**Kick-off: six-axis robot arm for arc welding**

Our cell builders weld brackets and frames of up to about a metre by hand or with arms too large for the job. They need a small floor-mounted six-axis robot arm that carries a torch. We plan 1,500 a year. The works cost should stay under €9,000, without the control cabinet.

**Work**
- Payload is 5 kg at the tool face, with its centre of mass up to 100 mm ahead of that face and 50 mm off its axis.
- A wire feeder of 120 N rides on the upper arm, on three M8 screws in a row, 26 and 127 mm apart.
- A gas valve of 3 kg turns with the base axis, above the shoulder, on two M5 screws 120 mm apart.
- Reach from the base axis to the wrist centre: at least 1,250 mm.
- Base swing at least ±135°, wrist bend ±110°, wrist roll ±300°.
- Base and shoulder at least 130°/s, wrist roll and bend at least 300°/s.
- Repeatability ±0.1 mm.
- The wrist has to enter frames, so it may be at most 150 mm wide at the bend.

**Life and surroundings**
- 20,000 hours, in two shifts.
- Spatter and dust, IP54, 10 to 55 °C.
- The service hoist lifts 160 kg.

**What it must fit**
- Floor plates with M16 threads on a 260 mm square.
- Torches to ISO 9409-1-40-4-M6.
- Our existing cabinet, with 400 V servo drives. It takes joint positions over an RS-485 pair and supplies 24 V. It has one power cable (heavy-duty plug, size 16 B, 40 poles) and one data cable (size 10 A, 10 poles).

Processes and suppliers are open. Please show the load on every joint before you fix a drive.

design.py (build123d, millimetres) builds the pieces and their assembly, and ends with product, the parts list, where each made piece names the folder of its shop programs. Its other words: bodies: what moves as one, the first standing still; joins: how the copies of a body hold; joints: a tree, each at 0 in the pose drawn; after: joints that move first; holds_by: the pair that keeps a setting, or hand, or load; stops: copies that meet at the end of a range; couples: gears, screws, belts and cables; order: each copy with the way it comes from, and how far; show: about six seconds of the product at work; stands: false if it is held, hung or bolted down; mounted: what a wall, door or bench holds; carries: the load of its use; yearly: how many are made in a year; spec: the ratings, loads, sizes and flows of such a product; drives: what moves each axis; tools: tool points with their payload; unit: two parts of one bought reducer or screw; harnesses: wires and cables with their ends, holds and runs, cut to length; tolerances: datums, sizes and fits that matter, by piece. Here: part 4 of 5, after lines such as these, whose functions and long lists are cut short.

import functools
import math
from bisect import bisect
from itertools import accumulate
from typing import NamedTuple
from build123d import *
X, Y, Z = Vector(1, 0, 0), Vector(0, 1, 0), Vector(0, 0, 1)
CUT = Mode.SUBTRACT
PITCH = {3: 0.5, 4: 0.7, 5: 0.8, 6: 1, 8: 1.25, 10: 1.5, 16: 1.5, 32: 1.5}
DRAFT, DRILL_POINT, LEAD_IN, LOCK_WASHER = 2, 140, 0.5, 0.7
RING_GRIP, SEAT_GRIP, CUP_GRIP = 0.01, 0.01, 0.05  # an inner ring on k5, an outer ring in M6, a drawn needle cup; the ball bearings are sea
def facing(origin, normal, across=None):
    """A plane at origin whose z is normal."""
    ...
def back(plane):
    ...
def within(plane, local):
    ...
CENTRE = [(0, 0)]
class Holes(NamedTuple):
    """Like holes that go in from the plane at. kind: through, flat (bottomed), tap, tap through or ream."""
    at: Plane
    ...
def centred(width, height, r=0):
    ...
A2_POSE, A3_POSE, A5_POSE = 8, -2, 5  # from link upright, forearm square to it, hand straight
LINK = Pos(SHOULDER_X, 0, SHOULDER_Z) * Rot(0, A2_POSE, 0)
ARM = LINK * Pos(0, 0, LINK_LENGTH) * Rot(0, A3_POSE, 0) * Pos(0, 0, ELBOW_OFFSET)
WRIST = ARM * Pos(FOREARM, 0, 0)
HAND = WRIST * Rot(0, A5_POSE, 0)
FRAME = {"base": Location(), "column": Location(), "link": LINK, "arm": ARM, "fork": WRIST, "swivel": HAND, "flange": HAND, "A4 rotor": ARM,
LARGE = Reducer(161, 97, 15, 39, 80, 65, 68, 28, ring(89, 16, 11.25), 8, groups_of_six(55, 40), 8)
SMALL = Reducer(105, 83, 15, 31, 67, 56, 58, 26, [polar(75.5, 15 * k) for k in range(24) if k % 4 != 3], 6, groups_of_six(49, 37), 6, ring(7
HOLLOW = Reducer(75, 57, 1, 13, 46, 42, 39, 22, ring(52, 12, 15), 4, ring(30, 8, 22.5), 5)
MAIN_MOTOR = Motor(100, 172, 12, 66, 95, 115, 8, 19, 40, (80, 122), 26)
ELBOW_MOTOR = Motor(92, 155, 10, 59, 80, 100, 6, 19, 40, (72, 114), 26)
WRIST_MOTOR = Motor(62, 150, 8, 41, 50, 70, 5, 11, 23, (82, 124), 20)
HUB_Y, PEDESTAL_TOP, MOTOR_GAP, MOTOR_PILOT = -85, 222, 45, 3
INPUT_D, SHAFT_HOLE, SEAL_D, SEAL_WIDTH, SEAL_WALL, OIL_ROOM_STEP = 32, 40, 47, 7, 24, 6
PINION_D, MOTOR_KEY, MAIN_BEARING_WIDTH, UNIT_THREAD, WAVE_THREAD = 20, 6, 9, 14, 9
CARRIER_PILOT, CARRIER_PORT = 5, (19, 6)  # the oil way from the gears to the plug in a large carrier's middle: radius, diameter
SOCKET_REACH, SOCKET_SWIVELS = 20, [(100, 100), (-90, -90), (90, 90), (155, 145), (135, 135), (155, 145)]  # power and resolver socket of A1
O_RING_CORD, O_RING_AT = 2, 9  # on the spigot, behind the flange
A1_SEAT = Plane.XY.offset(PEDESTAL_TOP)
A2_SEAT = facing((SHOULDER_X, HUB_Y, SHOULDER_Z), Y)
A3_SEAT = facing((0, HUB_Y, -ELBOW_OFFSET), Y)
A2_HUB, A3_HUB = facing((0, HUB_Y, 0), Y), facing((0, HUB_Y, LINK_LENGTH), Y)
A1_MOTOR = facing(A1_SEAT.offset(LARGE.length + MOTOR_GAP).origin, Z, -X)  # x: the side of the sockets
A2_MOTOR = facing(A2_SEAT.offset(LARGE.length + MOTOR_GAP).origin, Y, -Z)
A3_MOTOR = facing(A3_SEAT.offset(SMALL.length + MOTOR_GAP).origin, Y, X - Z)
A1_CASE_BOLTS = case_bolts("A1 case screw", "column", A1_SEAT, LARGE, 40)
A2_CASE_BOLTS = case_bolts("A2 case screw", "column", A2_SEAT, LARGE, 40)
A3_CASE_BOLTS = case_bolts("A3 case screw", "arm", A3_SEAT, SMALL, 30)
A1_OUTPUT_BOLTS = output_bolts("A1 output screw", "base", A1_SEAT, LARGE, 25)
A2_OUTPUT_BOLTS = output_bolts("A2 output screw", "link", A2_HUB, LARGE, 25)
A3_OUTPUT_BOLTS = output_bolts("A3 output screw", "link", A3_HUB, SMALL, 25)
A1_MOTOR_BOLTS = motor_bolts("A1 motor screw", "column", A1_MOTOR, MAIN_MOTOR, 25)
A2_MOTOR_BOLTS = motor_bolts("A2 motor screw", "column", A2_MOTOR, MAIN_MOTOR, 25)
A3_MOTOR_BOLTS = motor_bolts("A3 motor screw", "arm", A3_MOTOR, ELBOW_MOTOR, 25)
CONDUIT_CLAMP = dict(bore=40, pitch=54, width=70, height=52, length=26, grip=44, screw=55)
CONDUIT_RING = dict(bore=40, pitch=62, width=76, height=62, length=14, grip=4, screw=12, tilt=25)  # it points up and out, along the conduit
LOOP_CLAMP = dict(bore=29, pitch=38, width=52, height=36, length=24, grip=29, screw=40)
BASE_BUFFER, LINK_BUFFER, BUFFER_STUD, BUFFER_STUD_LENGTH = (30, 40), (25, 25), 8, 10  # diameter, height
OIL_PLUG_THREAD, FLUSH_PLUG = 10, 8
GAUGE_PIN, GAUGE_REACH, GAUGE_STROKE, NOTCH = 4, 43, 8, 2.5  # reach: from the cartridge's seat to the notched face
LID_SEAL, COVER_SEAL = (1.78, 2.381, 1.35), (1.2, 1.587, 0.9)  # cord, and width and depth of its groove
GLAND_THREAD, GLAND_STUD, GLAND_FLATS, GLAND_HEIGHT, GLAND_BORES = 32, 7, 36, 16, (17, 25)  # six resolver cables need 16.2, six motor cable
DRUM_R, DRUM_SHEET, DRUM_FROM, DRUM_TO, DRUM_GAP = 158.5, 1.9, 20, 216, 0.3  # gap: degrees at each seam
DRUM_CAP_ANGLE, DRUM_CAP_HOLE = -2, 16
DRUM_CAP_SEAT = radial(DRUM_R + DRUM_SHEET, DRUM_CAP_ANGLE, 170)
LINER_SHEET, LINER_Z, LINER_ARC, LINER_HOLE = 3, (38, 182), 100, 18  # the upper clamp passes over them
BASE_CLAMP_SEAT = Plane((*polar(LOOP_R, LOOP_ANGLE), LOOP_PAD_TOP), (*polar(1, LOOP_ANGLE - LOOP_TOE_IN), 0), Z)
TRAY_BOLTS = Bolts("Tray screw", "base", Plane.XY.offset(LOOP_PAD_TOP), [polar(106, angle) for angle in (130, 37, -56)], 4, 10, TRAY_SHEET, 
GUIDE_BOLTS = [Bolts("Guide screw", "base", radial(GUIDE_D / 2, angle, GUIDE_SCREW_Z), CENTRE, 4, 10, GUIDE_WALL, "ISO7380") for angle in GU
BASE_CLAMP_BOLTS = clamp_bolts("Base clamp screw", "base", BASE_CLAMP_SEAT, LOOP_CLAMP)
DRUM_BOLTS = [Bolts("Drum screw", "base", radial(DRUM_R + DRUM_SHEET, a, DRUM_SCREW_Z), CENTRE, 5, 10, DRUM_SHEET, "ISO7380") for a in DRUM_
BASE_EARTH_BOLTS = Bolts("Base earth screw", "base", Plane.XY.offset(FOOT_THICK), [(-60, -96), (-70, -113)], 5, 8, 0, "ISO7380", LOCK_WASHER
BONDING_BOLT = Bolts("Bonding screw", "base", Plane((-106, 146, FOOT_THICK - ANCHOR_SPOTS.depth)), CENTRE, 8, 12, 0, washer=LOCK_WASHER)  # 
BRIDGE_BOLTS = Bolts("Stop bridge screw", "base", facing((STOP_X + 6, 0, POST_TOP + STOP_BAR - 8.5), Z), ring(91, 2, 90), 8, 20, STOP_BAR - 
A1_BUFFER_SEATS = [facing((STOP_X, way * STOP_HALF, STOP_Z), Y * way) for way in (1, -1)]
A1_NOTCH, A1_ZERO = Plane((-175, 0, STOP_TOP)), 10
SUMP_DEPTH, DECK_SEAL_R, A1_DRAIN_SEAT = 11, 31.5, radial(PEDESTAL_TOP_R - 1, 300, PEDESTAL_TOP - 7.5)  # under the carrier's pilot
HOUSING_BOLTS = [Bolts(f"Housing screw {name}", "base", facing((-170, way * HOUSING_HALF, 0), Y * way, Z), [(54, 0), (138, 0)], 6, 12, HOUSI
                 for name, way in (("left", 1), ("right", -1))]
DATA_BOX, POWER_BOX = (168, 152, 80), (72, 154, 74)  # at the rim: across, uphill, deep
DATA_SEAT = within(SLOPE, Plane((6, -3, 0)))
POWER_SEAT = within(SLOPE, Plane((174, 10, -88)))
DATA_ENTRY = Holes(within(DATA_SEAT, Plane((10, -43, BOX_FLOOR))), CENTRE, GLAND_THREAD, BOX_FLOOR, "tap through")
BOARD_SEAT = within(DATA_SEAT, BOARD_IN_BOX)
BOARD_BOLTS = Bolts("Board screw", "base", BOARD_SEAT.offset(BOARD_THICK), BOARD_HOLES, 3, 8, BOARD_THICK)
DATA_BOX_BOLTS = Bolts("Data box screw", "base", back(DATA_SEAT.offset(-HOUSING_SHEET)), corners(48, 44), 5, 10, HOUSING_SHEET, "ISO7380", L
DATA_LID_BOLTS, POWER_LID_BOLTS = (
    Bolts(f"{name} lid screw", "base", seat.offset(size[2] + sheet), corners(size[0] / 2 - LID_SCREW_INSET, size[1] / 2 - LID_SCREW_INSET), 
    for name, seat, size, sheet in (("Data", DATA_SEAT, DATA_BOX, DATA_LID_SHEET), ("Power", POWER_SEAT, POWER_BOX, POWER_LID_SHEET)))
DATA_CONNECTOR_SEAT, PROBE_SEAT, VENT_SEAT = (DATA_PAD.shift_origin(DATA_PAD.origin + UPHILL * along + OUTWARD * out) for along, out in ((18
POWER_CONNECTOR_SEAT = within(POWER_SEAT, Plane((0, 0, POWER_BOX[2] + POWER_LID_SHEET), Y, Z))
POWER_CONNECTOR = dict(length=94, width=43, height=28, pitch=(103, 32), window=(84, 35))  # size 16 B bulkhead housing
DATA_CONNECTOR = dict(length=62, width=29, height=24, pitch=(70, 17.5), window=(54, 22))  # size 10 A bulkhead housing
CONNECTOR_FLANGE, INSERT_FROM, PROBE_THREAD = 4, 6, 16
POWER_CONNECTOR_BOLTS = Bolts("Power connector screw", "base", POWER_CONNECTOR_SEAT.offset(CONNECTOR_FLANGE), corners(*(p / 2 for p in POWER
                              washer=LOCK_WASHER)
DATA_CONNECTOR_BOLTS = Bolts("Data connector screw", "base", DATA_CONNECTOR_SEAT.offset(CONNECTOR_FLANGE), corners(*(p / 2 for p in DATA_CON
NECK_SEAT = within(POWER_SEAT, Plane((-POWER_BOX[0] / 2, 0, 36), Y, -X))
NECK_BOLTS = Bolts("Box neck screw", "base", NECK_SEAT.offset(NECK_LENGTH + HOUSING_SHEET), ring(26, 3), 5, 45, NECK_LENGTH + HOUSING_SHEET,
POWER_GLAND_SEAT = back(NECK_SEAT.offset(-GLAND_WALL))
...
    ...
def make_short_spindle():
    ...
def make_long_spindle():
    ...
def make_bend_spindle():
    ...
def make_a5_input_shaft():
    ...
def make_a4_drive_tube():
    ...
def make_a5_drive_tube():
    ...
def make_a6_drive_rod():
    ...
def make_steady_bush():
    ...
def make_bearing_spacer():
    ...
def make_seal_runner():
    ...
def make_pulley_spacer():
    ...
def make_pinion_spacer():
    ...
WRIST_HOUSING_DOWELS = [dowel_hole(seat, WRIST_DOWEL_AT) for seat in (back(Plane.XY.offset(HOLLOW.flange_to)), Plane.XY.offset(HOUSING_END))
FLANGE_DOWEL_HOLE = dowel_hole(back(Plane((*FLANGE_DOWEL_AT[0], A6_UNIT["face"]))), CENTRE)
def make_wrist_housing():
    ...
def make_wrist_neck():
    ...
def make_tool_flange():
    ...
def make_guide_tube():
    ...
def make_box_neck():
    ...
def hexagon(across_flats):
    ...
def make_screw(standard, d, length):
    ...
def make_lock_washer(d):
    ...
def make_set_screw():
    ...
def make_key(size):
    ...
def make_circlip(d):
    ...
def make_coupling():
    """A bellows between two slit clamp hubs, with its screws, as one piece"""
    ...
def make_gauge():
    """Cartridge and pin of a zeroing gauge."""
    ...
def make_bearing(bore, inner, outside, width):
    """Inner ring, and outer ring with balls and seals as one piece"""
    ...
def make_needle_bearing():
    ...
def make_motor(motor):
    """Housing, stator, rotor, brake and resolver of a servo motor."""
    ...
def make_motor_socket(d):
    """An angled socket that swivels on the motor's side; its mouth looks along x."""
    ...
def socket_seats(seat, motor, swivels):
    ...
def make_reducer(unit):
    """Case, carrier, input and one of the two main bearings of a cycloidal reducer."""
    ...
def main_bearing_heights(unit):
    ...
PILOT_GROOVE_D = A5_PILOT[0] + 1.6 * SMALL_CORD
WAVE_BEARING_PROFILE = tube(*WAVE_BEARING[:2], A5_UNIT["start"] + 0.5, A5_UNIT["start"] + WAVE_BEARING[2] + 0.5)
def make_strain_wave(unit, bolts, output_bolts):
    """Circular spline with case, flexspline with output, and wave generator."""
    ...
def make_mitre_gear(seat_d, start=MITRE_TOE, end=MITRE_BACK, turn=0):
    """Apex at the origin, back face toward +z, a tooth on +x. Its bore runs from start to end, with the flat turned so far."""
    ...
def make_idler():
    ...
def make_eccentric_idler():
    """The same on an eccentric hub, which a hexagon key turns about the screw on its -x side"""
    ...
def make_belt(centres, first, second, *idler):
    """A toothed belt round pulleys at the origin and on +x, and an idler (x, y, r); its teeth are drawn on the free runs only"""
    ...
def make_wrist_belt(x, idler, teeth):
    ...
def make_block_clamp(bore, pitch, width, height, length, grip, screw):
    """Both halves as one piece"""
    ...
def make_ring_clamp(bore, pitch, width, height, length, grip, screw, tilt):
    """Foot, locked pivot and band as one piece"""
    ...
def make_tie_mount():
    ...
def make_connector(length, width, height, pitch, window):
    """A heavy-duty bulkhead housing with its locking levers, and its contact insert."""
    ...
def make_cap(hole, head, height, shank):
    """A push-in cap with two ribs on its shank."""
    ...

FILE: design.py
def make_gland(bore):
    """Body, screen spring, potted insert and nut as one piece"""
    with BuildPart() as gland:
        spin([(0, -GLAND_STUD), (GLAND_THREAD / 2, -GLAND_STUD), (GLAND_THREAD / 2, GLAND_HEIGHT, 3), (0, GLAND_HEIGHT)])
        for z in (0, 6):
            pad(hexagon(GLAND_FLATS), Plane.XY, z, z + 5)
        spin([(0, -GLAND_STUD), (bore / 2 + 1.5, -GLAND_STUD), (bore / 2, 4 - GLAND_STUD), (bore / 2, GLAND_HEIGHT - 4), (bore / 2 + 1.5, GLAND_HEIGHT), (0, GLAND_HEIGHT)], mode=CUT)
    return gland.part


def make_earth_bar():
    length, width, height = EARTH_BAR
    ways = [(EARTH_BAR_PITCH * (k - (EARTH_BAR_WAYS - 1) / 2), 0) for k in range(EARTH_BAR_WAYS)]
    with BuildPart() as bar:
        pad(outline(centred(length, width)), Plane.XY, 0, height)
        for x, y in ways:
            pad(disc(2.2, x, y), Plane.XY, height, height + 3)
        drill(seen_from(EARTH_BAR_SEAT, EARTH_BAR_BOLTS.clear()), Holes(facing((0, width / 2, height / 2), Y), ways, 4.2, width - 1))
    return bar.part


def make_buffer(d, height, stud=BUFFER_STUD, length=BUFFER_STUD_LENGTH):
    return turned([*tube(0, stud, -length, 0)[:3], (d / 2, 0), (d / 2, height, d / 4), (0, height)])


def make_flush_plug():
    with BuildPart() as plug:
        spin(tube(0, FLUSH_PLUG, -FLUSH_PLUG, 0, LEAD_IN))
        pad(hexagon(4), Plane.XY, -4, 0, CUT)
    return plug.part


def make_pilot_pin():
    return turned(tube(0, A5_PILOT[0] + SEAT_GRIP, -A5_PILOT[1], 0, LEAD_IN), Holes(Plane.XY, CENTRE, 5, 10))


def make_vent_plug():
    return turned([(0, -8), (PROBE_THREAD / 2, -8), (PROBE_THREAD / 2, 0), (12, 0), (12, 5, 2), (0, 5)])


def make_oil_plug():
    with BuildPart() as plug:
        spin([(0, -8), (OIL_PLUG_THREAD / 2, -8), (OIL_PLUG_THREAD / 2, 0), (7.5, 0), (7.5, 5, 1), (0, 5)])
        pad(hexagon(5), Plane.XY, 0.5, 5, CUT)
    return plug.part


def make_o_ring(bore_r, cord=O_RING_CORD):
    with BuildPart() as seal:
        Torus(bore_r - 0.4 * cord, cord / 2)
    return seal.part


def make_cord_seal(line, seal):
    """An endless cord in its groove, drawn before it is squeezed."""
    path = line.outer_wire().moved(Pos(0, 0, seal[0] / 2 - seal[2]))
    with BuildPart() as cord:
        sweep(Plane(path @ 0, z_dir=path % 0) * disc(seal[0] / 2), path)
    return cord.part


def make_lip_seal(shaft, outside, width):
    """Its open side, at z = 0, faces the lubricant."""
    r0, r1, t = shaft / 2 - 0.1, outside / 2 + 0.1, min(2, width / 3.5)
    return turned([(r0, 0.5), (r0 + t, 0.5), (r0 + 1.25 * t, width - t), (r1 - t, width - t), (r1 - t, 0), (r1, 0), (r1, width), (r0 + 0.4 * t, width), (r0, 1.5)])


def make_probe_socket():
    return turned([(0, -10), (PROBE_THREAD / 2, -10), (PROBE_THREAD / 2, 0), (11, 0), (11, 4), (9, 4), (9, 8), (12, 8), (12, 20, 2), (0, 20)])


# ================================================================ places
ALONG = facing((0, 0, 0), X).location  # z along the arm, x up
SHAFTS = ARM * ALONG
A1_AT, A2_AT, A3_AT, A4_AT = A1_SEAT.location, A2_SEAT.location, ARM * A3_SEAT.location, ARM * A4_SEAT.location
MAIN_MOTORS, ELBOW_MOTOR_AT = [A1_MOTOR.location, A2_MOTOR.location], ARM * A3_MOTOR.location
WRIST_MOTORS = [ARM * seat.location for seat in (A4_MOTOR, A5_MOTOR, A6_MOTOR)]
SOCKETS = [socket_seats(Plane(at), motor, swivels) for at, motor, swivels in zip(
    (*MAIN_MOTORS, ELBOW_MOTOR_AT, *WRIST_MOTORS), (MAIN_MOTOR, MAIN_MOTOR, ELBOW_MOTOR, *[WRIST_MOTOR] * 3), SOCKET_SWIVELS)]
SLEEVES = [FRAME[link] * seat.location for link, seat in SLEEVE_SEATS]
SLEEVE_BEARINGS = [at * Pos(0, 0, z) for at in SLEEVES for z in (MITRE_BACK, SLEEVE_SHOULDER[1])]
LONG_SPINDLE, INPUT_SHAFT = WRIST * A5_CROSS.location, WRIST * BEND.location
A6_SPINDLE, BEND_SPINDLE, NOSE_SPINDLE = WRIST * A6_CROSS.location, HAND * BEND.location, HAND * NOSE.location
A5_TUBE_TURN = 90  # its pulley's set screw looks at the A5 belt port
A5_TUBE_AT = SHAFTS * Rot(0, 0, A5_TUBE_TURN)
IDLERS = [WRIST * seat.location for seat in IDLER_SEATS]
ROD_SEALS = [SHAFTS * Pos(0, 0, A5_TUBE_SEATS[1][1] + ROD_SEAL[2]) * Rot(180, 0, 0), BEND_SPINDLE * Pos(0, 0, BEND_SEAL_FROM)]
FLIPPED = Pos(0, 0, PULLEY_WIDTH) * Rot(180, 0, 0)

WRIST_PULLEYS = [LONG_SPINDLE * Pos(0, 0, OUTER_PULLEY), INPUT_SHAFT * Pos(0, 0, OUTER_PULLEY) * FLIPPED, A6_SPINDLE * Pos(0, 0, INNER_PULLEY), BEND_SPINDLE * Pos(0, 0, INNER_PULLEY) * FLIPPED]
KEYS = [at * seat.location for at, seat in ((LONG_SPINDLE, pulley_key(OUTER_PULLEY)), *((at, pulley_key(INNER_PULLEY)) for at in (A6_SPINDLE, BEND_SPINDLE, NOSE_SPINDLE)),
                                            (INPUT_SHAFT, pulley_key(OUTER_PULLEY)), (A5_TUBE_AT, A5_TUBE_KEY), *((SHAFTS, seat) for seat in A4_TUBE_KEYS))]
A4_MOTOR_AXIS, A5_MOTOR_AXIS = (ARM * Pos(0, way * MOTOR_SPACING, 0) * ALONG for way in (1, -1))
SET_SCREW_AT = KEYS[5] * Pos(0, 0, KEY + SET_SCREW_LENGTH)
WRIST_DOWELS = [frame * hole.at.location * Pos(*hole.points[0], -hole.depth) for frame, hole in (*((A4_AT, hole) for hole in WRIST_HOUSING_DOWELS), (NOSE_SPINDLE, FLANGE_DOWEL_HOLE))]
BUFFERS = [seat.location for seat in A1_BUFFER_SEATS] + [LINK * seat.location for seat in LINK_BUFFER_SEATS]
WRIST_BUFFERS = [WRIST * seat.location for seat in A5_BUFFER_SEATS]
CONDUIT_CLAMPS = [LINK * seat.location for seat in LINK_CLAMP_SEATS] + [ARM * ARM_CONDUIT_SEAT.location]
TIE_MOUNTS = [COLUMN_TIE_SEAT.location] + [ARM * seat.location for seat in ARM_TIE_SEATS]
OIL_PLUGS = [A1_PLUG_SEAT.location, A2_PLUG_SEAT.location, ARM * A3_PLUG_SEAT.location]
# Each gear room has two plugs, to fill and to drain or vent it. A1 to A4 run in oil, the mitre gears in a bath of fluid grease.
FLUSH_PLUGS = [FRAME[link] * seat.location for link, seats in (("base", [A1_DRAIN_SEAT]), ("column", [A2_DRAIN_SEAT]), ("link", [back(A2_HUB.offset(-CARRIER_PILOT))]),
                                                               ("arm", [A3_VENT_SEAT, *(within(A4_SEAT, seat) for seat in A4_PLUG_SEATS)]), ("fork", FORK_PLUG_SEATS),
                                                               ("swivel", SWIVEL_PLUG_SEATS)) for seat in seats]
GAUGE_HOLDERS = [A2_HOLDER_SEAT.location, ARM * A3_HOLDER_SEAT.location]
GAUGES = [A1_GAUGE_SEAT.location, *(at * GAUGE_IN_HOLDER.location for at in GAUGE_HOLDERS), WRIST * A4_GAUGE_SEAT.location, WRIST * A5_GAUGE_SEAT.location]
ZEROS = [("column", A1_ZERO), ("column", -A2_POSE), ("arm", A3_ZERO - A3_POSE), ("fork", 0), ("fork", -A5_POSE)]  # the link of each gauge, and where its axis stands


def screws(*patterns):
    return [at * Pos(0, 0, bolts.washer) * make_screw(bolts.standard, bolts.d, bolts.length) for bolts in patterns for at in bolts.places]


def lock_washers(bolts):
    return copies(make_lock_washer(bolts.d), bolts.places)


def copies(piece, places):
    return [at * piece for at in places]


if __name__ == "__main__":
    large, small, hollow = map(make_reducer, (LARGE, SMALL, HOLLOW))
    main_motor, elbow_motor, wrist_motor = map(make_motor, (MAIN_MOTOR, ELBOW_MOTOR, WRIST_MOTOR))
    bend_unit, flange_unit = make_strain_wave(A5_UNIT, A5_CASE_BOLTS, A5_OUTPUT_BOLTS), make_strain_wave(A6_UNIT, A6_CASE_BOLTS, FLANGE_BOLTS)
    rod_bearing, plate_bearing, spindle_bearing, tube_bearing, swivel_bearing = (make_bearing(*sizes) for sizes in (BEARING_697, BEARING_6803, BEARING_6903, BEARING_6805, BEARING_6807))
    idler, eccentric, gauge = make_idler(), make_eccentric_idler(), make_gauge()
    power_connector, data_connector = make_connector(**POWER_CONNECTOR), make_connector(**DATA_CONNECTOR)
    assembly = Compound(children=[
        Location() * make_base_frame(),  # Base frame-1
        A1_AT * make_cord_seal(disc(DECK_SEAL_R), LID_SEAL),  # Deck seal-1
        Location() * make_drum_shell_rear(),  # Drum shell rear-1
        Location() * make_drum_shell_front(),  # Drum shell front-1
        DRUM_CAP_SEAT.location * make_cap(DRUM_CAP_HOLE, 24, 16, 4),  # Drum plug-1
        *copies(make_glide_liner(), [Location(), Rot(0, 0, LINER_ARC + 2 * DRUM_GAP)]),  # Glide liner
        Location() * make_glide_tray(),  # Glide tray-1
        Location() * make_guide_tube(),  # Guide tube-1
        Location() * make_stop_bridge(),  # Stop bridge-1
        Location() * make_connection_housing(),  # Connection housing-1
        DATA_SEAT.location * make_data_box(),  # Data box-1
        DATA_SEAT.offset(DATA_BOX[2]).location * make_data_lid(),  # Data lid-1
        DATA_SEAT.offset(DATA_BOX[2]).location * make_cord_seal(lid_seal_line(DATA_BOX), LID_SEAL),  # Data lid seal-1
        POWER_SEAT.offset(POWER_BOX[2]).location * make_cord_seal(lid_seal_line(POWER_BOX), LID_SEAL),  # Power lid seal-1
        DATA_ENTRY.at.location * make_gland(GLAND_BORES[0]),  # Data gland-1
        POWER_GLAND_SEAT.location * make_gland(GLAND_BORES[1]),  # Power gland-1
        EARTH_BAR_SEAT.location * make_earth_bar(),  # Earth bar-1
        BOARD_SEAT.location * make_resolver_board(),  # Resolver board-1
        DATA_CONNECTOR_SEAT.location * data_connector[0],  # Data connector-1
        DATA_CONNECTOR_SEAT.location * data_connector[1],  # Data insert-1
        PROBE_SEAT.location * make_probe_socket(),  # Probe socket-1
        VENT_SEAT.location * make_vent_plug(),  # Vent plug-1
        NECK_SEAT.location * make_box_neck(),  # Box neck-1
        POWER_SEAT.location * make_power_box(),  # Power box-1
        POWER_SEAT.offset(POWER_BOX[2]).location * make_power_lid(),  # Power lid-1
        POWER_CONNECTOR_SEAT.location * power_connector[0],  # Power connector-1
        POWER_CONNECTOR_SEAT.location * power_connector[1],  # Power insert-1
        Location() * make_column(),  # Column-1
        Location() * make_stop_dog(),  # Stop dog-1
        Location() * make_column_bracket(),  # Column bracket-1
        Location() * make_cable_guard(),  # Cable guard-1
        Location() * make_conduit_bracket(),  # Conduit bracket-1
        WELL_COVER_SEAT.location * make_well_cover(),  # Well cover-1
        *copies(large[0], [A1_AT, A2_AT]),  # Main reducer case
        *copies(large[1], [A1_AT, LINK * A2_HUB.location]),  # Main reducer carrier
        *copies(large[2], [at * Pos(0, 0, -LARGE.length - MOTOR_GAP) for at in MAIN_MOTORS]),  # Main reducer input
        *copies(large[3], [at * Pos(0, 0, z) for at in (A1_AT, A2_AT) for z in main_bearing_heights(LARGE)]),  # Main reducer bearing
        *copies(make_o_ring(LARGE.spigot_r), [A1_AT * Pos(0, 0, LARGE.flange_to + O_RING_AT), A2_AT * Pos(0, 0, LARGE.flange_to + O_RING_AT)]),  # Main O-ring
        *copies(main_motor[0], MAIN_MOTORS),  # Main motor housing
        *copies(main_motor[1], MAIN_MOTORS),  # Main motor stator
        *copies(main_motor[2], MAIN_MOTORS),  # Main motor rotor
        *copies(main_motor[3], MAIN_MOTORS),  # Main motor brake
        *copies(main_motor[4], MAIN_MOTORS),  # Main motor resolver
        *copies(make_motor_socket(MAIN_MOTOR.socket_d), [seat.location for seats in SOCKETS[:2] for seat in seats]),  # Main motor socket
        *copies(make_lip_seal(INPUT_D, SEAL_D, SEAL_WIDTH), [at * Pos(0, 0, -MOTOR_PILOT - SEAL_WIDTH - 4) for at in (*MAIN_MOTORS, ELBOW_MOTOR_AT)]),  # Lip seal
        LINK * make_link_arm(),  # Link arm-1
        ARM * make_arm_housing(),  # Arm housing-1
        A3_AT * small[0],  # Elbow reducer case-1
        LINK * A3_HUB.location * small[1],  # Elbow reducer carrier-1
        ELBOW_MOTOR_AT * Pos(0, 0, -SMALL.length - MOTOR_GAP) * small[2],  # Elbow reducer input-1
        *copies(small[3], [A3_AT * Pos(0, 0, z) for z in main_bearing_heights(SMALL)]),  # Elbow reducer bearing
        A3_AT * Pos(0, 0, SMALL.flange_to + O_RING_AT) * make_o_ring(SMALL.spigot_r),  # Elbow O-ring-1
        ELBOW_MOTOR_AT * elbow_motor[0],  # Elbow motor housing-1
        ELBOW_MOTOR_AT * elbow_motor[1],  # Elbow motor stator-1
        ELBOW_MOTOR_AT * elbow_motor[2],  # Elbow motor rotor-1
        ELBOW_MOTOR_AT * elbow_motor[3],  # Elbow motor brake-1
        ELBOW_MOTOR_AT * elbow_motor[4],  # Elbow motor resolver-1
        *copies(make_motor_socket(ELBOW_MOTOR.socket_d), [seat.location for seat in SOCKETS[2]]),  # Elbow motor socket
        ARM * make_motor_plate(),  # Motor plate-1
        ARM * make_motor_adaptor(),  # Motor adaptor-1
        *copies(turned(tube(0, PLATE_DOWELS.d, 0, 16, 0.4)), [ARM * PLATE_DOWELS.at.location * Pos(*p, -PLATE_DOWELS.depth) for p in PLATE_DOWELS.points]),  # Dowel
        *copies(wrist_motor[0], WRIST_MOTORS),  # Wrist motor housing
        *copies(wrist_motor[1], WRIST_MOTORS),  # Wrist motor stator
        *copies(wrist_motor[2], [at * Rot(0, 0, 180) for at in WRIST_MOTORS]),  # Wrist motor rotor
        *copies(wrist_motor[3], WRIST_MOTORS),  # Wrist motor brake
        *copies(wrist_motor[4], WRIST_MOTORS),  # Wrist motor resolver
        *copies(make_motor_socket(WRIST_MOTOR.socket_d), [seat.location for seats in SOCKETS[3:] for seat in seats]),  # Wrist motor socket
        A4_MOTOR_AXIS * Pos(0, 0, A4_BELT_X - PULLEY_WIDTH / 2) * make_a4_motor_pulley(),  # A4 motor pulley-1
        A5_MOTOR_AXIS * Pos(0, 0, A5_BELT_X - PULLEY_WIDTH / 2) * make_a5_motor_pulley(),  # A5 motor pulley-1
        *copies(turned(tube(*END_WASHER[:2], -END_WASHER[2], 0, 0.3)), [bolt.places[0] for bolt in PULLEY_BOLTS]),  # End washer
        SHAFTS * Pos(0, 0, A4_RIM_X - PULLEY_WIDTH) * FLIPPED * make_a4_tube_pulley(),  # A4 tube pulley-1
        A5_TUBE_AT * Pos(0, 0, A5_RIM_X - PULLEY_WIDTH) * FLIPPED * make_a5_tube_pulley(),  # A5 tube pulley-1
        ARM * facing((A4_BELT_X, MOTOR_SPACING, 0), X, -Y).location * make_belt(MOTOR_SPACING, PULLEY_TEETH, A4_PULLEY_TEETH),  # A4 motor belt-1
        ARM * facing((A5_BELT_X, -MOTOR_SPACING, 0), X, Y).location * make_belt(MOTOR_SPACING, PULLEY_TEETH, PULLEY_TEETH),  # A5 motor belt-1
        SHAFTS * make_a4_drive_tube(),  # A4 drive tube-1
        A5_TUBE_AT * make_a5_drive_tube(),  # A5 drive tube-1
        SHAFTS * make_a6_drive_rod(),  # A6 drive rod-1
        SHAFTS * Pos(0, 0, STEADY_X) * make_steady_bush(),  # Steady bush-1
        *copies(make_o_ring(A5_TUBE[1] / 2, STEADY_CORD), [SHAFTS * Pos(0, 0, STEADY_X + z) for z in STEADY_RINGS]),  # Steady O-ring
        SHAFTS * Pos(0, 0, COUPLING_FROM) * make_coupling(),  # Coupling-1
        *copies(make_circlip(A5_TUBE[0]), [SHAFTS * Pos(0, 0, x) for x in A5_CIRCLIP_X]),  # A5 circlip
        SHAFTS * Pos(0, 0, A4_CIRCLIP_X) * make_circlip(A4_TUBE[0]),  # A4 circlip-1
        SHAFTS * Pos(0, 0, A5_TUBE_X[1]) * rod_bearing[0],  # Rod bearing inner-1
        SHAFTS * Pos(0, 0, A5_TUBE_X[1]) * rod_bearing[1],  # Rod bearing outer-1
        SHAFTS * Pos(0, 0, A5_TUBE_X[0]) * plate_bearing[0],  # Plate bearing inner-1
        SHAFTS * Pos(0, 0, A5_TUBE_X[0]) * plate_bearing[1],  # Plate bearing outer-1
        SHAFTS * Pos(0, 0, ARM_REAR) * make_bearing_spacer(),  # Bearing spacer-1
        SHAFTS * Pos(0, 0, BULKHEAD[0]) * tube_bearing[0],  # Tube bearing inner-1
        SHAFTS * Pos(0, 0, BULKHEAD[0]) * tube_bearing[1],  # Tube bearing outer-1
        *copies(turned(tube(*RETAINER, -RETAINER_BOLTS.grip, 0)), RETAINER_BOLTS.places),  # Bearing retainer
        *copies(make_needle_bearing(), [SHAFTS * Pos(0, 0, NEEDLE_X), INPUT_SHAFT * Pos(0, 0, BEND_NEEDLE_FROM)]),  # Needle bearing
        *copies(make_lip_seal(*ROD_SEAL), ROD_SEALS),  # Rod lip seal
        A4_AT * make_wrist_housing(),  # Wrist housing-1
        A4_AT * hollow[0],  # Roll reducer case-1
        A4_AT * hollow[1],  # Roll reducer carrier-1
        A4_AT * hollow[2],  # Roll reducer input-1
        *copies(hollow[3], [A4_AT * Pos(0, 0, z) for z in main_bearing_heights(HOLLOW)]),  # Roll reducer bearing
        A4_AT * Pos(0, 0, HOLLOW.flange_to + O_RING_AT) * make_o_ring(HOLLOW.spigot_r),  # Roll O-ring-1
        A4_AT * Pos(0, 0, A4_SEAL_FROM) * make_lip_seal(INPUT_D, *A4_SEAL),  # Roll lip seal-1
        A4_AT * Pos(0, 0, A4_FRONT_SEAL[2]) * Rot(180, 0, 0) * make_lip_seal(*A4_FRONT_SEAL),  # Carrier lip seal-1
        *copies(turned(tube(0, WRIST_DOWEL[0], 0, WRIST_DOWEL[1], 0.4)), WRIST_DOWELS),  # Wrist dowel
        A4_AT * make_wrist_neck(),  # Wrist neck-1
        A4_AT * make_cord_seal(disc(NECK_SEAL_RADII[0]), LID_SEAL),  # Inner neck seal-1
        A4_AT * make_cord_seal(disc(NECK_SEAL_RADII[1]), LID_SEAL),  # Outer neck seal-1
        WRIST * make_fork(),  # Fork-1
        WRIST * make_fork_cover(),  # Fork cover-1
        WRIST * COVER_INSIDE.location * make_cord_seal(wrap(COVER_SEAL_LINE), COVER_SEAL),  # Fork cover seal-1
        *copies(make_bearing_sleeve(), SLEEVES),  # Bearing sleeve
        *copies(spindle_bearing[0], SLEEVE_BEARINGS),  # Spindle bearing inner
        *copies(spindle_bearing[1], SLEEVE_BEARINGS),  # Spindle bearing outer
        *copies(make_seal_runner(), SLEEVES),  # Seal runner
        *copies(make_lip_seal(*SPINDLE_SEAL), [at * Pos(0, 0, (sum(SLEEVE_SHOULDER) - SPINDLE_SEAL[2]) / 2) for at in SLEEVES]),  # Spindle lip seal
        *copies(make_o_ring(SLEEVE_D / 2, SMALL_CORD), [at * Pos(0, 0, SLEEVE_RING_AT) for at in SLEEVES]),  # Sleeve O-ring
        LONG_SPINDLE * make_long_spindle(),  # Long spindle-1
        *copies(make_short_spindle(), [A6_SPINDLE, NOSE_SPINDLE]),  # Short spindle
        BEND_SPINDLE * make_bend_spindle(),  # Bend spindle-1
        *copies(make_mitre_gear(GEAR_SEAT_D), [LONG_SPINDLE, A6_SPINDLE, BEND_SPINDLE, NOSE_SPINDLE]),  # Mitre gear
        WRIST * A5_PINION.location * make_mitre_gear(TUBE_SEAT_D, TUBE_GEAR_HUB, ROD_BEARING_AT, A5_TUBE_TURN),  # Tube mitre gear-1
        WRIST * A6_PINION.location * make_mitre_gear(ROD_SEAT_D, end=ROD_GEAR_BACK),  # Rod mitre gear-1
        WRIST * A5_PINION.location * make_pinion_spacer(),  # Pinion spacer-1
        SHAFTS * make_pulley_spacer(),  # Pulley spacer-1
        *copies(make_wrist_pulley(), WRIST_PULLEYS),  # Wrist pulley
        *copies(make_key(KEY), KEYS),  # Key
        SET_SCREW_AT * make_set_screw(),  # Set screw-1
        LONG_SPINDLE * Pos(0, 0, OUTER_PULLEY + PULLEY_WIDTH / 2) * make_wrist_belt(A5_CROSS_X, IDLER_SEATS[0], ECCENTRIC_TEETH),  # A5 wrist belt-1
        A6_SPINDLE * Pos(0, 0, INNER_PULLEY + PULLEY_WIDTH / 2) * make_wrist_belt(A6_CROSS_X, IDLER_SEATS[1], IDLER_TEETH),  # A6 wrist belt-1
        WRIST * POST_SEAT.location * turned(tube(*ECCENTRIC_POST[:2], 0, ECCENTRIC_POST[2])),  # Idler spacer-1
        IDLERS[0] * eccentric[0],  # Eccentric hub-1
        IDLERS[0] * eccentric[1],  # Eccentric wheel-1
        WRIST * SLIDE_SEAT.location * make_idler_slide(),  # Idler slide-1
        IDLERS[1] * idler[0],  # Idler hub-1
        IDLERS[1] * idler[1],  # Idler wheel-1
        INPUT_SHAFT * make_a5_input_shaft(),  # A5 input shaft-1
        HAND * make_swivel_housing(),  # Swivel housing-1
        INPUT_SHAFT * Pos(0, 0, SLEEVE_FROM) * swivel_bearing[0],  # Swivel bearing inner-1
        INPUT_SHAFT * Pos(0, 0, SLEEVE_FROM) * swivel_bearing[1],  # Swivel bearing outer-1
        INPUT_SHAFT * Pos(0, 0, SLEEVE_FROM + BEARING_6807[3]) * make_lip_seal(*SWIVEL_SEAL),  # Swivel lip seal-1
        HAND * A5_AXIS.location * bend_unit[0],  # Bend reducer case-1
        WRIST * A5_AXIS.location * bend_unit[1],  # Bend reducer flexspline-1
        WRIST * A5_AXIS.location * bend_unit[2],  # Bend reducer wave generator-1
        HAND * A5_AXIS.location * turned(WAVE_BEARING_PROFILE),  # Bend reducer bearing-1
        WRIST * A5_AXIS.offset(FAR_CHEEK_Y).location * make_pilot_pin(),  # Pilot pin-1
        WRIST * A5_AXIS.offset(PILOT_RING_AT).location * make_o_ring(PILOT_GROOVE_D / 2, SMALL_CORD),  # Pilot O-ring-1
        HAND * A5_AXIS.offset(A5_UNIT["flange"][0] - WAVE_RING_AT).location * make_o_ring(A5_UNIT["body_r"]),  # Bend O-ring-1
        HAND * NOSE.offset(A6_UNIT["flange"][0] - WAVE_RING_AT).location * make_o_ring(A6_UNIT["body_r"]),  # Flange O-ring-1
        HAND * NOSE.location * flange_unit[0],  # Flange reducer case-1
        HAND * NOSE.location * flange_unit[1],  # Flange reducer flexspline-1
        HAND * NOSE.location * flange_unit[2],  # Flange reducer wave generator-1
        HAND * NOSE.location * make_tool_flange(),  # Tool flange-1
        *copies(make_buffer(*BASE_BUFFER), BUFFERS[:2]),  # Base buffer
        *copies(make_buffer(*LINK_BUFFER), BUFFERS[2:]),  # Stop buffer
        *copies(make_buffer(*WRIST_BUFFER, *WRIST_BUFFER_STUD), WRIST_BUFFERS),  # Wrist buffer
        *copies(make_block_clamp(**CONDUIT_CLAMP), CONDUIT_CLAMPS),  # Conduit clamp
        COLUMN_CONDUIT_SEAT.location * make_ring_clamp(**CONDUIT_RING),  # Conduit end clamp-1
        *copies(make_block_clamp(**LOOP_CLAMP), [BASE_CLAMP_SEAT.location, COLUMN_CLAMP_SEAT.location]),  # Loop clamp
        *copies(make_tie_mount(), TIE_MOUNTS),  # Tie mount
        *copies(make_cap(CAP_HOLE, 38, 5, 6), [*(ARM * seat.location for seat in BELT_CAP_SEATS), LINK * LINK_CAP_SEAT.location]),  # Cap
        *copies(make_oil_plug(), OIL_PLUGS),  # Oil plug
        *copies(make_flush_plug(), FLUSH_PLUGS),  # Flush plug
        *copies(make_gauge_holder(), GAUGE_HOLDERS),  # Gauge holder
        *copies(gauge[0], GAUGES),  # Gauge cartridge
        *copies(gauge[1], GAUGES),  # Zeroing pin
        *screws(A1_CASE_BOLTS),  # A1 case screw
        *screws(A2_CASE_BOLTS),  # A2 case screw
        *screws(A3_CASE_BOLTS),  # A3 case screw
        *screws(A4_CASE_BOLTS),  # A4 case screw
        *screws(A5_CASE_BOLTS),  # A5 case screw
        *screws(A6_CASE_BOLTS),  # A6 case screw
        *screws(A1_OUTPUT_BOLTS),  # A1 output screw
        *screws(A2_OUTPUT_BOLTS),  # A2 output screw
        *screws(A3_OUTPUT_BOLTS),  # A3 output screw
        *screws(A4_OUTPUT_BOLTS),  # A4 output screw
        *screws(A5_OUTPUT_BOLTS),  # A5 output screw

        *screws(A1_MOTOR_BOLTS),  # A1 motor screw
        *screws(A2_MOTOR_BOLTS),  # A2 motor screw
        *screws(A3_MOTOR_BOLTS),  # A3 motor screw
        *screws(A4_MOTOR_BOLTS),  # A4 motor screw
        *screws(A5_MOTOR_BOLTS),  # A5 motor screw
        *screws(A6_MOTOR_BOLTS),  # A6 motor screw
        *screws(BASE_CLAMP_BOLTS),  # Base clamp screw
        *screws(BRIDGE_BOLTS),  # Stop bridge screw
        *screws(HOUSING_BOLTS[0]),  # Housing screw left
        *screws(HOUSING_BOLTS[1]),  # Housing screw right
        *screws(BOARD_BOLTS),  # Board screw
        *screws(DATA_BOX_BOLTS),  # Data box screw
        *screws(DATA_LID_BOLTS),  # Data lid screw
        *screws(POWER_LID_BOLTS),  # Power lid screw
        *screws(POWER_CONNECTOR_BOLTS),  # Power connector screw
        *screws(DATA_CONNECTOR_BOLTS),  # Data connector screw
        *screws(NECK_BOLTS),  # Box neck screw
        *screws(COLUMN_CLAMP_BOLTS),  # Column clamp screw
        *screws(COLUMN_CONDUIT_BOLTS),  # Column holder screw
        *screws(CONDUIT_BRACKET_BOLTS),  # Conduit bracket screw
        *screws(BRACKET_BOLTS),  # Bracket screw
        *screws(GUARD_BOLTS),  # Guard screw
        *screws(WELL_COVER_BOLTS),  # Well cover screw
        *screws(DOG_BOLTS),  # Stop dog screw
        *screws(EARTH_BOLTS),  # Earth screw
        *screws(BASE_EARTH_BOLTS),  # Base earth screw
        *screws(BONDING_BOLT),  # Bonding screw
        *screws(TRAY_BOLTS),  # Tray screw
        *screws(*GUIDE_BOLTS),  # Guide screw
        *screws(ARM_EARTH_BOLT),  # Arm earth screw
        *screws(COLUMN_TIE_BOLT),  # Column tie screw
        *screws(LINK_CLAMP_BOLTS[0]),  # Lower clamp screw
        *screws(LINK_CLAMP_BOLTS[1]),  # Upper clamp screw
        *screws(ARM_CONDUIT_BOLTS),  # Arm holder screw
        *screws(ARM_TIE_BOLTS[0]),  # Front tie screw
        *screws(ARM_TIE_BOLTS[1]),  # Rear tie screw
        *screws(BELT_PORT_BOLTS[0]),  # A4 belt port screw
        *screws(BELT_PORT_BOLTS[1]),  # A5 belt port screw
        *screws(RETAINER_BOLTS),  # Retainer screw
        *screws(SLIDE_BOLTS),  # Idler slide screw
        *screws(IDLER_BOLTS[0]),  # A5 idler screw
        *screws(IDLER_BOLTS[1]),  # A6 idler screw
        *screws(WRIST_BOLTS),  # Wrist screw
        *screws(PLATE_BOLTS),  # Motor plate screw
        *screws(FORK_BOLTS),  # Fork screw
        *screws(COVER_BOLTS),  # Cover screw
        *screws(SLEEVE_BOLTS[0]),  # Shaft sleeve screw
        *screws(SLEEVE_BOLTS[1]),  # A5 sleeve screw
        *screws(SLEEVE_BOLTS[2]),  # A6 sleeve screw
        *screws(SLEEVE_BOLTS[3]),  # Bend sleeve screw
        *screws(SLEEVE_BOLTS[4]),  # Nose sleeve screw
        *screws(FLANGE_BOLTS),  # Flange screw
        *screws(*DRUM_BOLTS),  # Drum screw
        *screws(PULLEY_BOLTS[0]),  # A4 pulley screw
        *screws(PULLEY_BOLTS[1]),  # A5 pulley screw
        *screws(A5_INPUT_BOLT),  # A5 input screw
        *screws(A6_INPUT_BOLT),  # A6 input screw
        *screws(COUPLING_PORT_BOLT),  # Coupling port screw
        *screws(A2_HOLDER_BOLTS),  # A2 gauge screw
        *screws(A3_HOLDER_BOLTS),  # A3 gauge screw
        *screws(EARTH_BAR_BOLTS),  # Earth bar screw
        *lock_washers(EARTH_BAR_BOLTS),  # Earth bar lock washer
        *lock_washers(SLEEVE_BOLTS[3]),  # Bend sleeve lock washer
        *lock_washers(HOUSING_BOLTS[0]),  # Housing lock washer left
        *lock_washers(HOUSING_BOLTS[1]),  # Housing lock washer right
        *lock_washers(DATA_BOX_BOLTS),  # Data box lock washer
        *lock_washers(DATA_LID_BOLTS),  # Data lid lock washer
        *lock_washers(NECK_BOLTS),  # Box neck lock washer
        *lock_washers(COLUMN_CONDUIT_BOLTS),  # Column holder lock washer
        *lock_washers(BRACKET_BOLTS),  # Bracket lock washer
        *lock_washers(EARTH_BOLTS),  # Earth lock washer
        *lock_washers(ARM_EARTH_BOLT),  # Arm earth lock washer
        *lock_washers(BASE_EARTH_BOLTS),  # Base earth lock washer
        *lock_washers(BONDING_BOLT),  # Bonding lock washer
        *lock_washers(POWER_CONNECTOR_BOLTS),  # Power connector lock washer
        *lock_washers(POWER_LID_BOLTS),  # Power lid lock washer
        *lock_washers(A4_MOTOR_BOLTS),  # A4 motor lock washer
        *lock_washers(A5_MOTOR_BOLTS),  # A5 motor lock washer
        *lock_washers(A6_MOTOR_BOLTS),  # A6 motor lock washer
    ])


# ================================================================ the product
# Screws and plugs go in with thread lock, which also seals their through holes; it is not listed as a join
BOLTS = [A1_CASE_BOLTS, A2_CASE_BOLTS, A3_CASE_BOLTS, A4_CASE_BOLTS, A5_CASE_BOLTS, A6_CASE_BOLTS, A1_OUTPUT_BOLTS, A2_OUTPUT_BOLTS, A3_OUTPUT_BOLTS, A4_OUTPUT_BOLTS, A5_OUTPUT_BOLTS,
         A1_MOTOR_BOLTS, A2_MOTOR_BOLTS, A3_MOTOR_BOLTS, A4_MOTOR_BOLTS, A5_MOTOR_BOLTS, A6_MOTOR_BOLTS, BASE_CLAMP_BOLTS, BRIDGE_BOLTS, *HOUSING_BOLTS, BOARD_BOLTS, DATA_BOX_BOLTS,
         DATA_LID_BOLTS, POWER_LID_BOLTS, POWER_CONNECTOR_BOLTS, DATA_CONNECTOR_BOLTS, NECK_BOLTS, COLUMN_CLAMP_BOLTS, COLUMN_CONDUIT_BOLTS, CONDUIT_BRACKET_BOLTS, BRACKET_BOLTS,
         GUARD_BOLTS, DOG_BOLTS, EARTH_BOLTS, COLUMN_TIE_BOLT, *LINK_CLAMP_BOLTS, ARM_CONDUIT_BOLTS, *ARM_TIE_BOLTS, *BELT_PORT_BOLTS, RETAINER_BOLTS, WRIST_BOLTS, PLATE_BOLTS,
         FORK_BOLTS, COVER_BOLTS, *SLEEVE_BOLTS, FLANGE_BOLTS, ARM_EARTH_BOLT, BASE_EARTH_BOLTS, SLIDE_BOLTS, *IDLER_BOLTS, *PULLEY_BOLTS, A5_INPUT_BOLT, COUPLING_PORT_BOLT,
         A6_INPUT_BOLT, A2_HOLDER_BOLTS, A3_HOLDER_BOLTS, EARTH_BAR_BOLTS, BONDING_BOLT, TRAY_BOLTS, WELL_COVER_BOLTS]
WHITE, BLACK, GREY = "#f1f0ec paint", "black paint", "#77766f paint"
CAST, WROUGHT, SHEET, SHAFT_STEEL = "aluminium A356", "aluminium 6061-T6", "steel DC01", "alloy steel 42CrMo4"  # the foundry delivers the links in T6


def made(material, finish, *names):
    return {name: {"folder": name.lower().replace(" ", "_"), "material": material, "finish": finish} for name in names}


def bought(what, finish, grams, material="steel", **more):
    return {"bought": what, "finish": finish, "material": material, "grams": grams, **more}


def held_to(band, d, z, *names):
    """The tolerance band of a round seat at that height on a piece's axis."""
    return {name: {"features": [{"at": [0, 0, z], "d": round(d, 3), "size": band}]} for name in names}


def threads(points, d, start, end, male=False):
    return [{"male": male, "d": d, "pitch": PITCH[d], "from": [*point, start], "to": [*point, end]} for point in points]


MOTOR_PARTS = {"housing": (BLACK, "aluminium"), "stator": ("copper", "steel"), "rotor": ("steel", "steel"), "brake": ("zinc steel", "steel"), "resolver": ("brass", "steel"), "socket": (BLACK, "zinc")}


def motor_pieces(name, what, grams, **rotor):
    pieces = {f"{name} motor {part}": bought(what, finish, g, material) for (part, (finish, material)), g in zip(MOTOR_PARTS.items(), grams)}
    pieces[f"{name} motor rotor"].update(rotor)
    return pieces


def o_ring(bore_r, cord=O_RING_CORD):
    return {"bought": f"ORING {2 * bore_r - 1.8 * cord:g}x{cord}", "material": "rubber NBR"}


def reducer_pieces(name, what, unit, grams):
    pieces = {f"{name} reducer {part}": bought(what, finish, g) for part, finish, g in zip(("case", "carrier", "input", "bearing"), (WHITE, WHITE, "steel", "steel"), grams)}
    if unit is not HOLLOW:
        pieces[f"{name} reducer carrier"]["threads"] = threads(unit.output_holes, unit.output_screw, 0, UNIT_THREAD) + threads(CENTRE * (unit is LARGE), FLUSH_PLUG, -CARRIER_PILOT, 6)
    return {**pieces, f"{name} O-ring": o_ring(unit.spigot_r)}


def wave_pieces(name, what, unit, bolts, grams):
    return {f"{name} reducer case": bought(what, WHITE, grams[0]), f"{name} reducer wave generator": bought(what, "steel", grams[2]), f"{name} O-ring": o_ring(unit["body_r"]),
            f"{name} reducer flexspline": bought(what, "steel", grams[1], threads=threads(bolts.points, bolts.d, unit["face"], unit["face"] - WAVE_THREAD))}


def some(name, *numbers):
    return [f"{name}-{k}" for k in numbers]


def first(*names):
    return [f"{name}-1" for name in names]


def motor_case(name, k):
    return [f"{name} motor {part}-{k}" for part in ("housing", "stator", "brake", "resolver")] + some(f"{name} motor socket", 2 * k - 1, 2 * k)


def whole_motor(name, k):
    return [*motor_case(name, k), f"{name} motor rotor-{k}"]


def reducer_case(name, k):
    return [f"{name} reducer case-{k}", *some(f"{name} reducer bearing", 2 * k - 1, 2 * k)]


def whole_wave(name):
    return first(*(f"{name} reducer {part}" for part in ("case", "flexspline", "wave generator")))


def rings(which, *sleeves):
    return [copy for k in sleeves for copy in some(f"Spindle bearing {which}", 2 * k - 1, 2 * k)]


def sleeve_parts(*sleeves):
    return [*(copy for name in ("Bearing sleeve", "Spindle lip seal", "Sleeve O-ring") for copy in some(name, *sleeves)), *rings("outer", *sleeves)]


def inner_stack(k):
    return [*rings("inner", k), f"Seal runner-{k}"]


def point(at, *local):
    return [round(v, 4) for v in (at * Pos(*local or (0, 0, 0))).position]


def way(at, *local):
    return [round(v, 7) for v in (at * Pos(*local or (0, 0, 1))).position - at.position]


def hinge(name, on, moves, at, limits=None):
    return {"name": name, "type": "hinge", "on": on, "moves": moves, "at": point(at), "axis": way(at), **({"range": limits} if limits else {})}


def put(what, at=None, travel=0):
    """A step of the order: from along the z of at, or against it if travel is negative."""
    step = {"put": [what] if isinstance(what, str) else what}
    return {**step, "from": way(at, 0, 0, math.copysign(1, travel)), "travel": abs(travel)} if travel else step


def screw_in(*patterns, past=0):
    return [put(these, bolts.places[0], bolts.length + 1 + past) for bolts in patterns for these in (bolts.washers, bolts.copies) if these]


def wrist_screws_in():
    """Each drops into its pocket from outside, and then goes forward."""
    return [{"put": WRIST_BOLTS.copies[3 * k:3 * k + 3], "path": [way(ARM, -WRIST_BOLTS.length - 2, 0, 0), way(WRIST_BOLTS.places[0], *WRIST_BOLTS.points[3 * k + 1], 0)]} for k in range(4)]


def drum_screws_in(*numbers):
    return [put(f"Drum screw-{k}", DRUM_BOLTS[k - 1].places[0], 12) for k in numbers]


def group(name, *steps):
    return {"group": name, "steps": list(steps)}


def spindle_bearing_in(k, at, travel):
    return put([f"Spindle bearing inner-{k}", f"Spindle bearing outer-{k}"], at, travel)


def key_in(k):
    return put(f"Key-{k}", KEYS[k - 1], 5)


def plugs_in(*numbers):
    return [put(f"Flush plug-{k}", FLUSH_PLUGS[k - 1], 16) for k in numbers]


def gauge_in(k):
    return put([f"Gauge cartridge-{k}", f"Zeroing pin-{k}"], GAUGES[k - 1], GAUGE_REACH + 10)


def o_rings_on(*these):
    """An O-ring is stretched or folded into its groove and not opened"""
    return {"put": list(these), "in_place": "opened"}


def sleeve_group(k):
    at = SLEEVES[k - 1]
    return group(f"sleeve {k}", put(f"Bearing sleeve-{k}"), put(f"Spindle lip seal-{k}", at, 14), spindle_bearing_in(2 * k - 1, at, -10), put(f"Seal runner-{k}", at, 14),
                 spindle_bearing_in(2 * k, at, 10), o_rings_on(f"Sleeve O-ring-{k}"))


def cartridge(k, spindle, *outboard):
    """Builds cartridge k of four under the press, with the spindle's end on the anvil: sleeve with its bearings, mitre gear, and what sits at the other end."""
    at = SLEEVES[k]
    return [sleeve_group(k + 1), group(f"cartridge {k}", put(spindle), put(f"@sleeve {k + 1}", at, -30), put(f"Mitre gear-{k}", at, -12), key_in(k), *(put(copy, at, 18) for copy in outboard))]


def reducer_group(name, k):
    return group(f"{name} reducer {k}", put([*reducer_case(name, k), f"{name} reducer carrier-{k}", f"{name} reducer input-{k}"]), o_rings_on(f"{name} O-ring-{k}"))


def belt_on(name):
    """The endless belt is laid slack over its pulleys and tensioned once both are fixed"""
    return {"put": first(name), "in_place": "threaded"}


BODIES = {
    "base": first("Base frame"),
    "column": [*first("Column", "Stop dog", "Column bracket", "Cable guard", "Well cover", "Conduit bracket", "Conduit end clamp", "Tie mount", "Gauge holder"), "Loop clamp-2", "Flush plug-2",
               *(copy for k in (1, 2) for copy in (*reducer_case("Main", k), *motor_case("Main", k), f"Main O-ring-{k}", f"Lip seal-{k}", f"Oil plug-{k}", f"Gauge cartridge-{k}"))],
    "link": ["Link arm-1", "Main reducer carrier-2", "Elbow reducer carrier-1", "Cap-3", "Flush plug-3", *some("Stop buffer", 1, 2, 3, 4), *some("Conduit clamp", 1, 2)],
    "arm": [*first("Arm housing", "Motor plate", "Motor adaptor", "Wrist housing", "Elbow O-ring", "Roll O-ring", "Tube bearing outer", "A4 motor belt", "A5 motor belt"),
            *reducer_case("Elbow", 1), *reducer_case("Roll", 1), *motor_case("Elbow", 1), *(copy for k in (1, 2, 3) for copy in motor_case("Wrist", k)),
            "Lip seal-3", "Oil plug-3", "Gauge holder-2", "Gauge cartridge-3", "Conduit clamp-3", "Plate bearing outer-1", "Roll lip seal-1", *some("Tie mount", 2, 3), *some("Cap", 1, 2),
            *some("Dowel", 1, 2), *some("Bearing retainer", 1, 2), *some("Flush plug", 4, 5, 6), *some("Wrist dowel", 1, 2)],
    "fork": [*first("Fork", "Fork cover", "Wrist neck", "Roll reducer carrier", "Bend reducer flexspline", "Swivel bearing inner", "A5 wrist belt", "A6 wrist belt"),
             *sleeve_parts(1, 2, 3, 4), *first("Fork cover seal", "Inner neck seal", "Outer neck seal", "Idler spacer", "Eccentric hub", "Idler slide", "Idler hub"),
             *first("Pilot pin", "Pilot O-ring", "Carrier lip seal"), *some("Wrist buffer", 1, 2), *some("Flush plug", 7, 8), *some("Gauge cartridge", 4, 5)],
    "swivel": [*first("Swivel housing", "Swivel bearing outer", "Bend reducer case", "Bend reducer bearing", "Flange reducer case"), *sleeve_parts(5),
               *first("Swivel lip seal", "Bend O-ring", "Flange O-ring"), *some("Flush plug", 9, 10)],
    "flange": [*first("Tool flange", "Flange reducer flexspline"), "Wrist dowel-3"],
    "A1 rotor": ["Main motor rotor-1", "Main reducer input-1"],
    "A2 rotor": ["Main motor rotor-2", "Main reducer input-2"],
    "A3 rotor": first("Elbow motor rotor", "Elbow reducer input"),
    "A4 rotor": first("Wrist motor rotor", "A4 motor pulley", "End washer"),
    "A4 tube": [*first("A4 drive tube", "A4 tube pulley", "Pulley spacer", "Tube bearing inner", "A4 circlip", "Roll reducer input"), *some("Key", 7, 8)],
    "A5 rotor": ["Wrist motor rotor-2", "A5 motor pulley-1", "End washer-2"],
    "A5 tube": [*first("A5 drive tube", "Pinion spacer", "Tube mitre gear", "Rod bearing outer", "A5 tube pulley", "Set screw"), "Plate bearing inner-1", "Bearing spacer-1", "Key-6",
                *some("A5 circlip", 1, 2), *first("Needle bearing", "Rod lip seal", "Steady bush"), *some("Steady O-ring", 1, 2), *inner_stack(1)],
    "A5 spindle": [*first("Long spindle", "Mitre gear", "Wrist pulley", "Key"), *inner_stack(2)],
    "A5 input": [*first("A5 input shaft", "Bend reducer wave generator"), "Wrist pulley-2", "Key-5"],
    "A6 rotor": [*first("A6 drive rod", "Coupling", "Rod mitre gear", "Rod bearing inner"), "Wrist motor rotor-3"],
    "A6 spindle": ["Short spindle-1", "Mitre gear-2", "Wrist pulley-3", "Key-2", *inner_stack(3)],
    "A6 idler": ["Bend spindle-1", "Mitre gear-3", "Wrist pulley-4", "Needle bearing-2", "Rod lip seal-2", "Key-3", *inner_stack(4)],
    "A6 input": ["Short spindle-2", "Mitre gear-4", "Flange reducer wave generator-1", "Key-4", *inner_stack(5)],
    **{f"A{k} gauge": [f"Zeroing pin-{k}"] for k in range(1, 6)},
    "A5 tensioner": ["Eccentric wheel-1"],
    "A6 tensioner": ["Idler wheel-1"],
}
for pattern in BOLTS:
    BODIES[pattern.link] += pattern.copies + pattern.washers

PRESSED_ON_SHAFTS = ("Key", "Mitre gear", "Tube mitre gear", "Rod mitre gear", "Wrist pulley", "A4 tube pulley", "Spindle bearing inner", "Tube bearing inner", "Rod bearing inner", "Needle bearing",
                     "Plate bearing inner", "Seal runner", "Rod lip seal", "Steady O-ring")
JOINS = [[copy, members[0], "press"] for members in BODIES.values() for copy in members if copy.rpartition("-")[0] in PRESSED_ON_SHAFTS]
JOINS += [[copy, f"Bearing sleeve-{k}", "press"] for k in range(1, 6) for copy in (*rings("outer", k), f"Spindle lip seal-{k}")]
JOINS += [[copy, host, "press"] for host, members in {
    "Column-1": some("Lip seal", 1, 2), "Arm housing-1": ["Lip seal-3", "Tube bearing outer-1", *some("Cap", 1, 2), *some("Dowel", 1, 2)], "Link arm-1": ["Cap-3"],
    "Wrist housing-1": ["Roll lip seal-1", *some("Wrist dowel", 1, 2)], "Fork-1": ["Pilot pin-1"], "Tube mitre gear-1": ["Rod bearing outer-1"], "Roll reducer carrier-1": ["Carrier lip seal-1"],
    "Swivel housing-1": first("Swivel bearing outer", "Swivel lip seal"), "Tool flange-1": ["Wrist dowel-3"], "Drum shell front-1": ["Drum plug-1"]}.items() for copy in members]
JOINS += [["Glide liner-1", "Drum shell front-1", "glue"], ["Glide liner-2", "Drum shell rear-1", "glue"]]
JOINS += [["Coupling-1", shaft, "clamp"] for shaft in ("Wrist motor rotor-3", "A6 drive rod-1")]

UP = Location()
# Conduit clamps, glands and earth screws are shut only once the harness lies in place; each is put whole and early
ORDER = [
    # column and base
    reducer_group("Main", 1), reducer_group("Main", 2),
    group("foot", put("Column-1"), put("@Main reducer 1", A1_AT, -120), put("@Main reducer 2", A2_AT, -120), *screw_in(A1_CASE_BOLTS, A2_CASE_BOLTS),
          group("base frame", put("Base frame-1"), put("Deck seal-1", UP, 10), *plugs_in(1), *screw_in(BASE_EARTH_BOLTS, BONDING_BOLT),
                put("Glide tray-1", UP, PEDESTAL_TOP), *screw_in(TRAY_BOLTS), put("Guide tube-1", UP, PEDESTAL_TOP), *(put(f"Guide screw-{k}", GUIDE_BOLTS[k - 1].places[0], 12) for k in (1, 2)),
                put("Stop bridge-1", UP, 80), *screw_in(BRIDGE_BOLTS), *(put(f"Base buffer-{k}", BUFFERS[k - 1], 12) for k in (1, 2))),
          put("@base frame", UP, -60), *screw_in(A1_OUTPUT_BOLTS)),
    put("@foot"), *plugs_in(2, 3), put("Gauge holder-1", GAUGE_HOLDERS[0], 10), put("Well cover-1", A2_AT, 20), *screw_in(A2_HOLDER_BOLTS, WELL_COVER_BOLTS),
    *(step for k, at in enumerate(MAIN_MOTORS, 1) for step in (put(f"Lip seal-{k}", at, 60), put(whole_motor("Main", k), at, 90), put(f"Oil plug-{k}", OIL_PLUGS[k - 1], 12), gauge_in(k))),
    *screw_in(A1_MOTOR_BOLTS, A2_MOTOR_BOLTS, past=MAIN_MOTOR.length),
    put("Conduit bracket-1", UP, 40), *screw_in(CONDUIT_BRACKET_BOLTS), put("Conduit end clamp-1", UP, 40), put("Tie mount-1", UP, 20), *screw_in(COLUMN_CONDUIT_BOLTS, COLUMN_TIE_BOLT, EARTH_BOLTS),
    # link arm
    group("link arm", put("Link arm-1"), *(put(f"Stop buffer-{k}", BUFFERS[k + 1], 12) for k in (1, 2, 3, 4)), put("Cap-3", A2_AT, 12),
          put(some("Conduit clamp", 1, 2), A2_AT, -20), *screw_in(*LINK_CLAMP_BOLTS)),
    put("@link arm", A2_AT, -40), *screw_in(A2_OUTPUT_BOLTS),
    # wrist
    *cartridge(1, "Long spindle-1", "Wrist pulley-1"), *cartridge(2, "Short spindle-1", "Wrist pulley-3"),
    *cartridge(3, "Bend spindle-1", "Wrist pulley-4", "Rod lip seal-2", "Needle bearing-2"), *cartridge(4, "Short spindle-2"), sleeve_group(1),
    group("flange", put("Tool flange-1"), put("Wrist dowel-3", WRIST_DOWELS[2], 8)),
    group("A5 reducer", put([*whole_wave("Bend"), "Bend reducer bearing-1"]), o_rings_on("Bend O-ring-1", "Pilot O-ring-1")),
    group("A6 reducer", put(first("Flange reducer case", "Flange reducer flexspline")), o_rings_on("Flange O-ring-1")),
    group("swivel", put("Swivel housing-1"), put("@cartridge 4", SLEEVES[4], 70), *screw_in(SLEEVE_BOLTS[4]), put("Flange reducer wave generator-1", SLEEVES[4], 50),
          *screw_in(A6_INPUT_BOLT, past=12), put("@A6 reducer", SLEEVES[4], 50), put("@A5 reducer", INPUT_SHAFT, -30),
          put(first("Swivel bearing inner", "Swivel bearing outer"), INPUT_SHAFT, 25), put("Swivel lip seal-1", INPUT_SHAFT, 20), put("@flange", SLEEVES[4], 10),
          *screw_in(A5_CASE_BOLTS, A6_CASE_BOLTS, FLANGE_BOLTS), *plugs_in(9, 10)),
    group("rod", put("A6 drive rod-1"), put(first("Rod bearing inner", "Rod bearing outer"), SHAFTS, 20), put("Rod mitre gear-1", SHAFTS, 12)),
    group("steady", put("Steady bush-1"), o_rings_on(*some("Steady O-ring", 1, 2))),
    group("shafts", put("A5 drive tube-1"), put("@steady", SHAFTS, -315), put("Needle bearing-1", SHAFTS, -15), put("Rod lip seal-1", SHAFTS, 10), put("A5 circlip-1", SHAFTS, 60),
          put("@sleeve 1", SHAFTS, 60), put("Pinion spacer-1", SHAFTS, 50), put("Tube mitre gear-1", SHAFTS, 15), put("@rod", SHAFTS, 620)),
    group("A5 input", put("A5 input shaft-1"), key_in(5), put("Wrist pulley-2", INPUT_SHAFT, 15)),
    group("cover", put("Fork cover-1"), put("Fork cover seal-1", INPUT_SHAFT, -5)),
    group("neck", put("Wrist neck-1"), put(first("Inner neck seal", "Outer neck seal"), A4_AT, 5)),
    reducer_group("Roll", 1),
    group("roll drive", put("Wrist housing-1"), *(put(f"Wrist dowel-{k}", WRIST_DOWELS[k - 1], 12) for k in (1, 2)), put("@Roll reducer 1", A4_AT, -60), *screw_in(A4_CASE_BOLTS),
          put("Carrier lip seal-1", A4_AT, -15), *plugs_in(5, 6)),
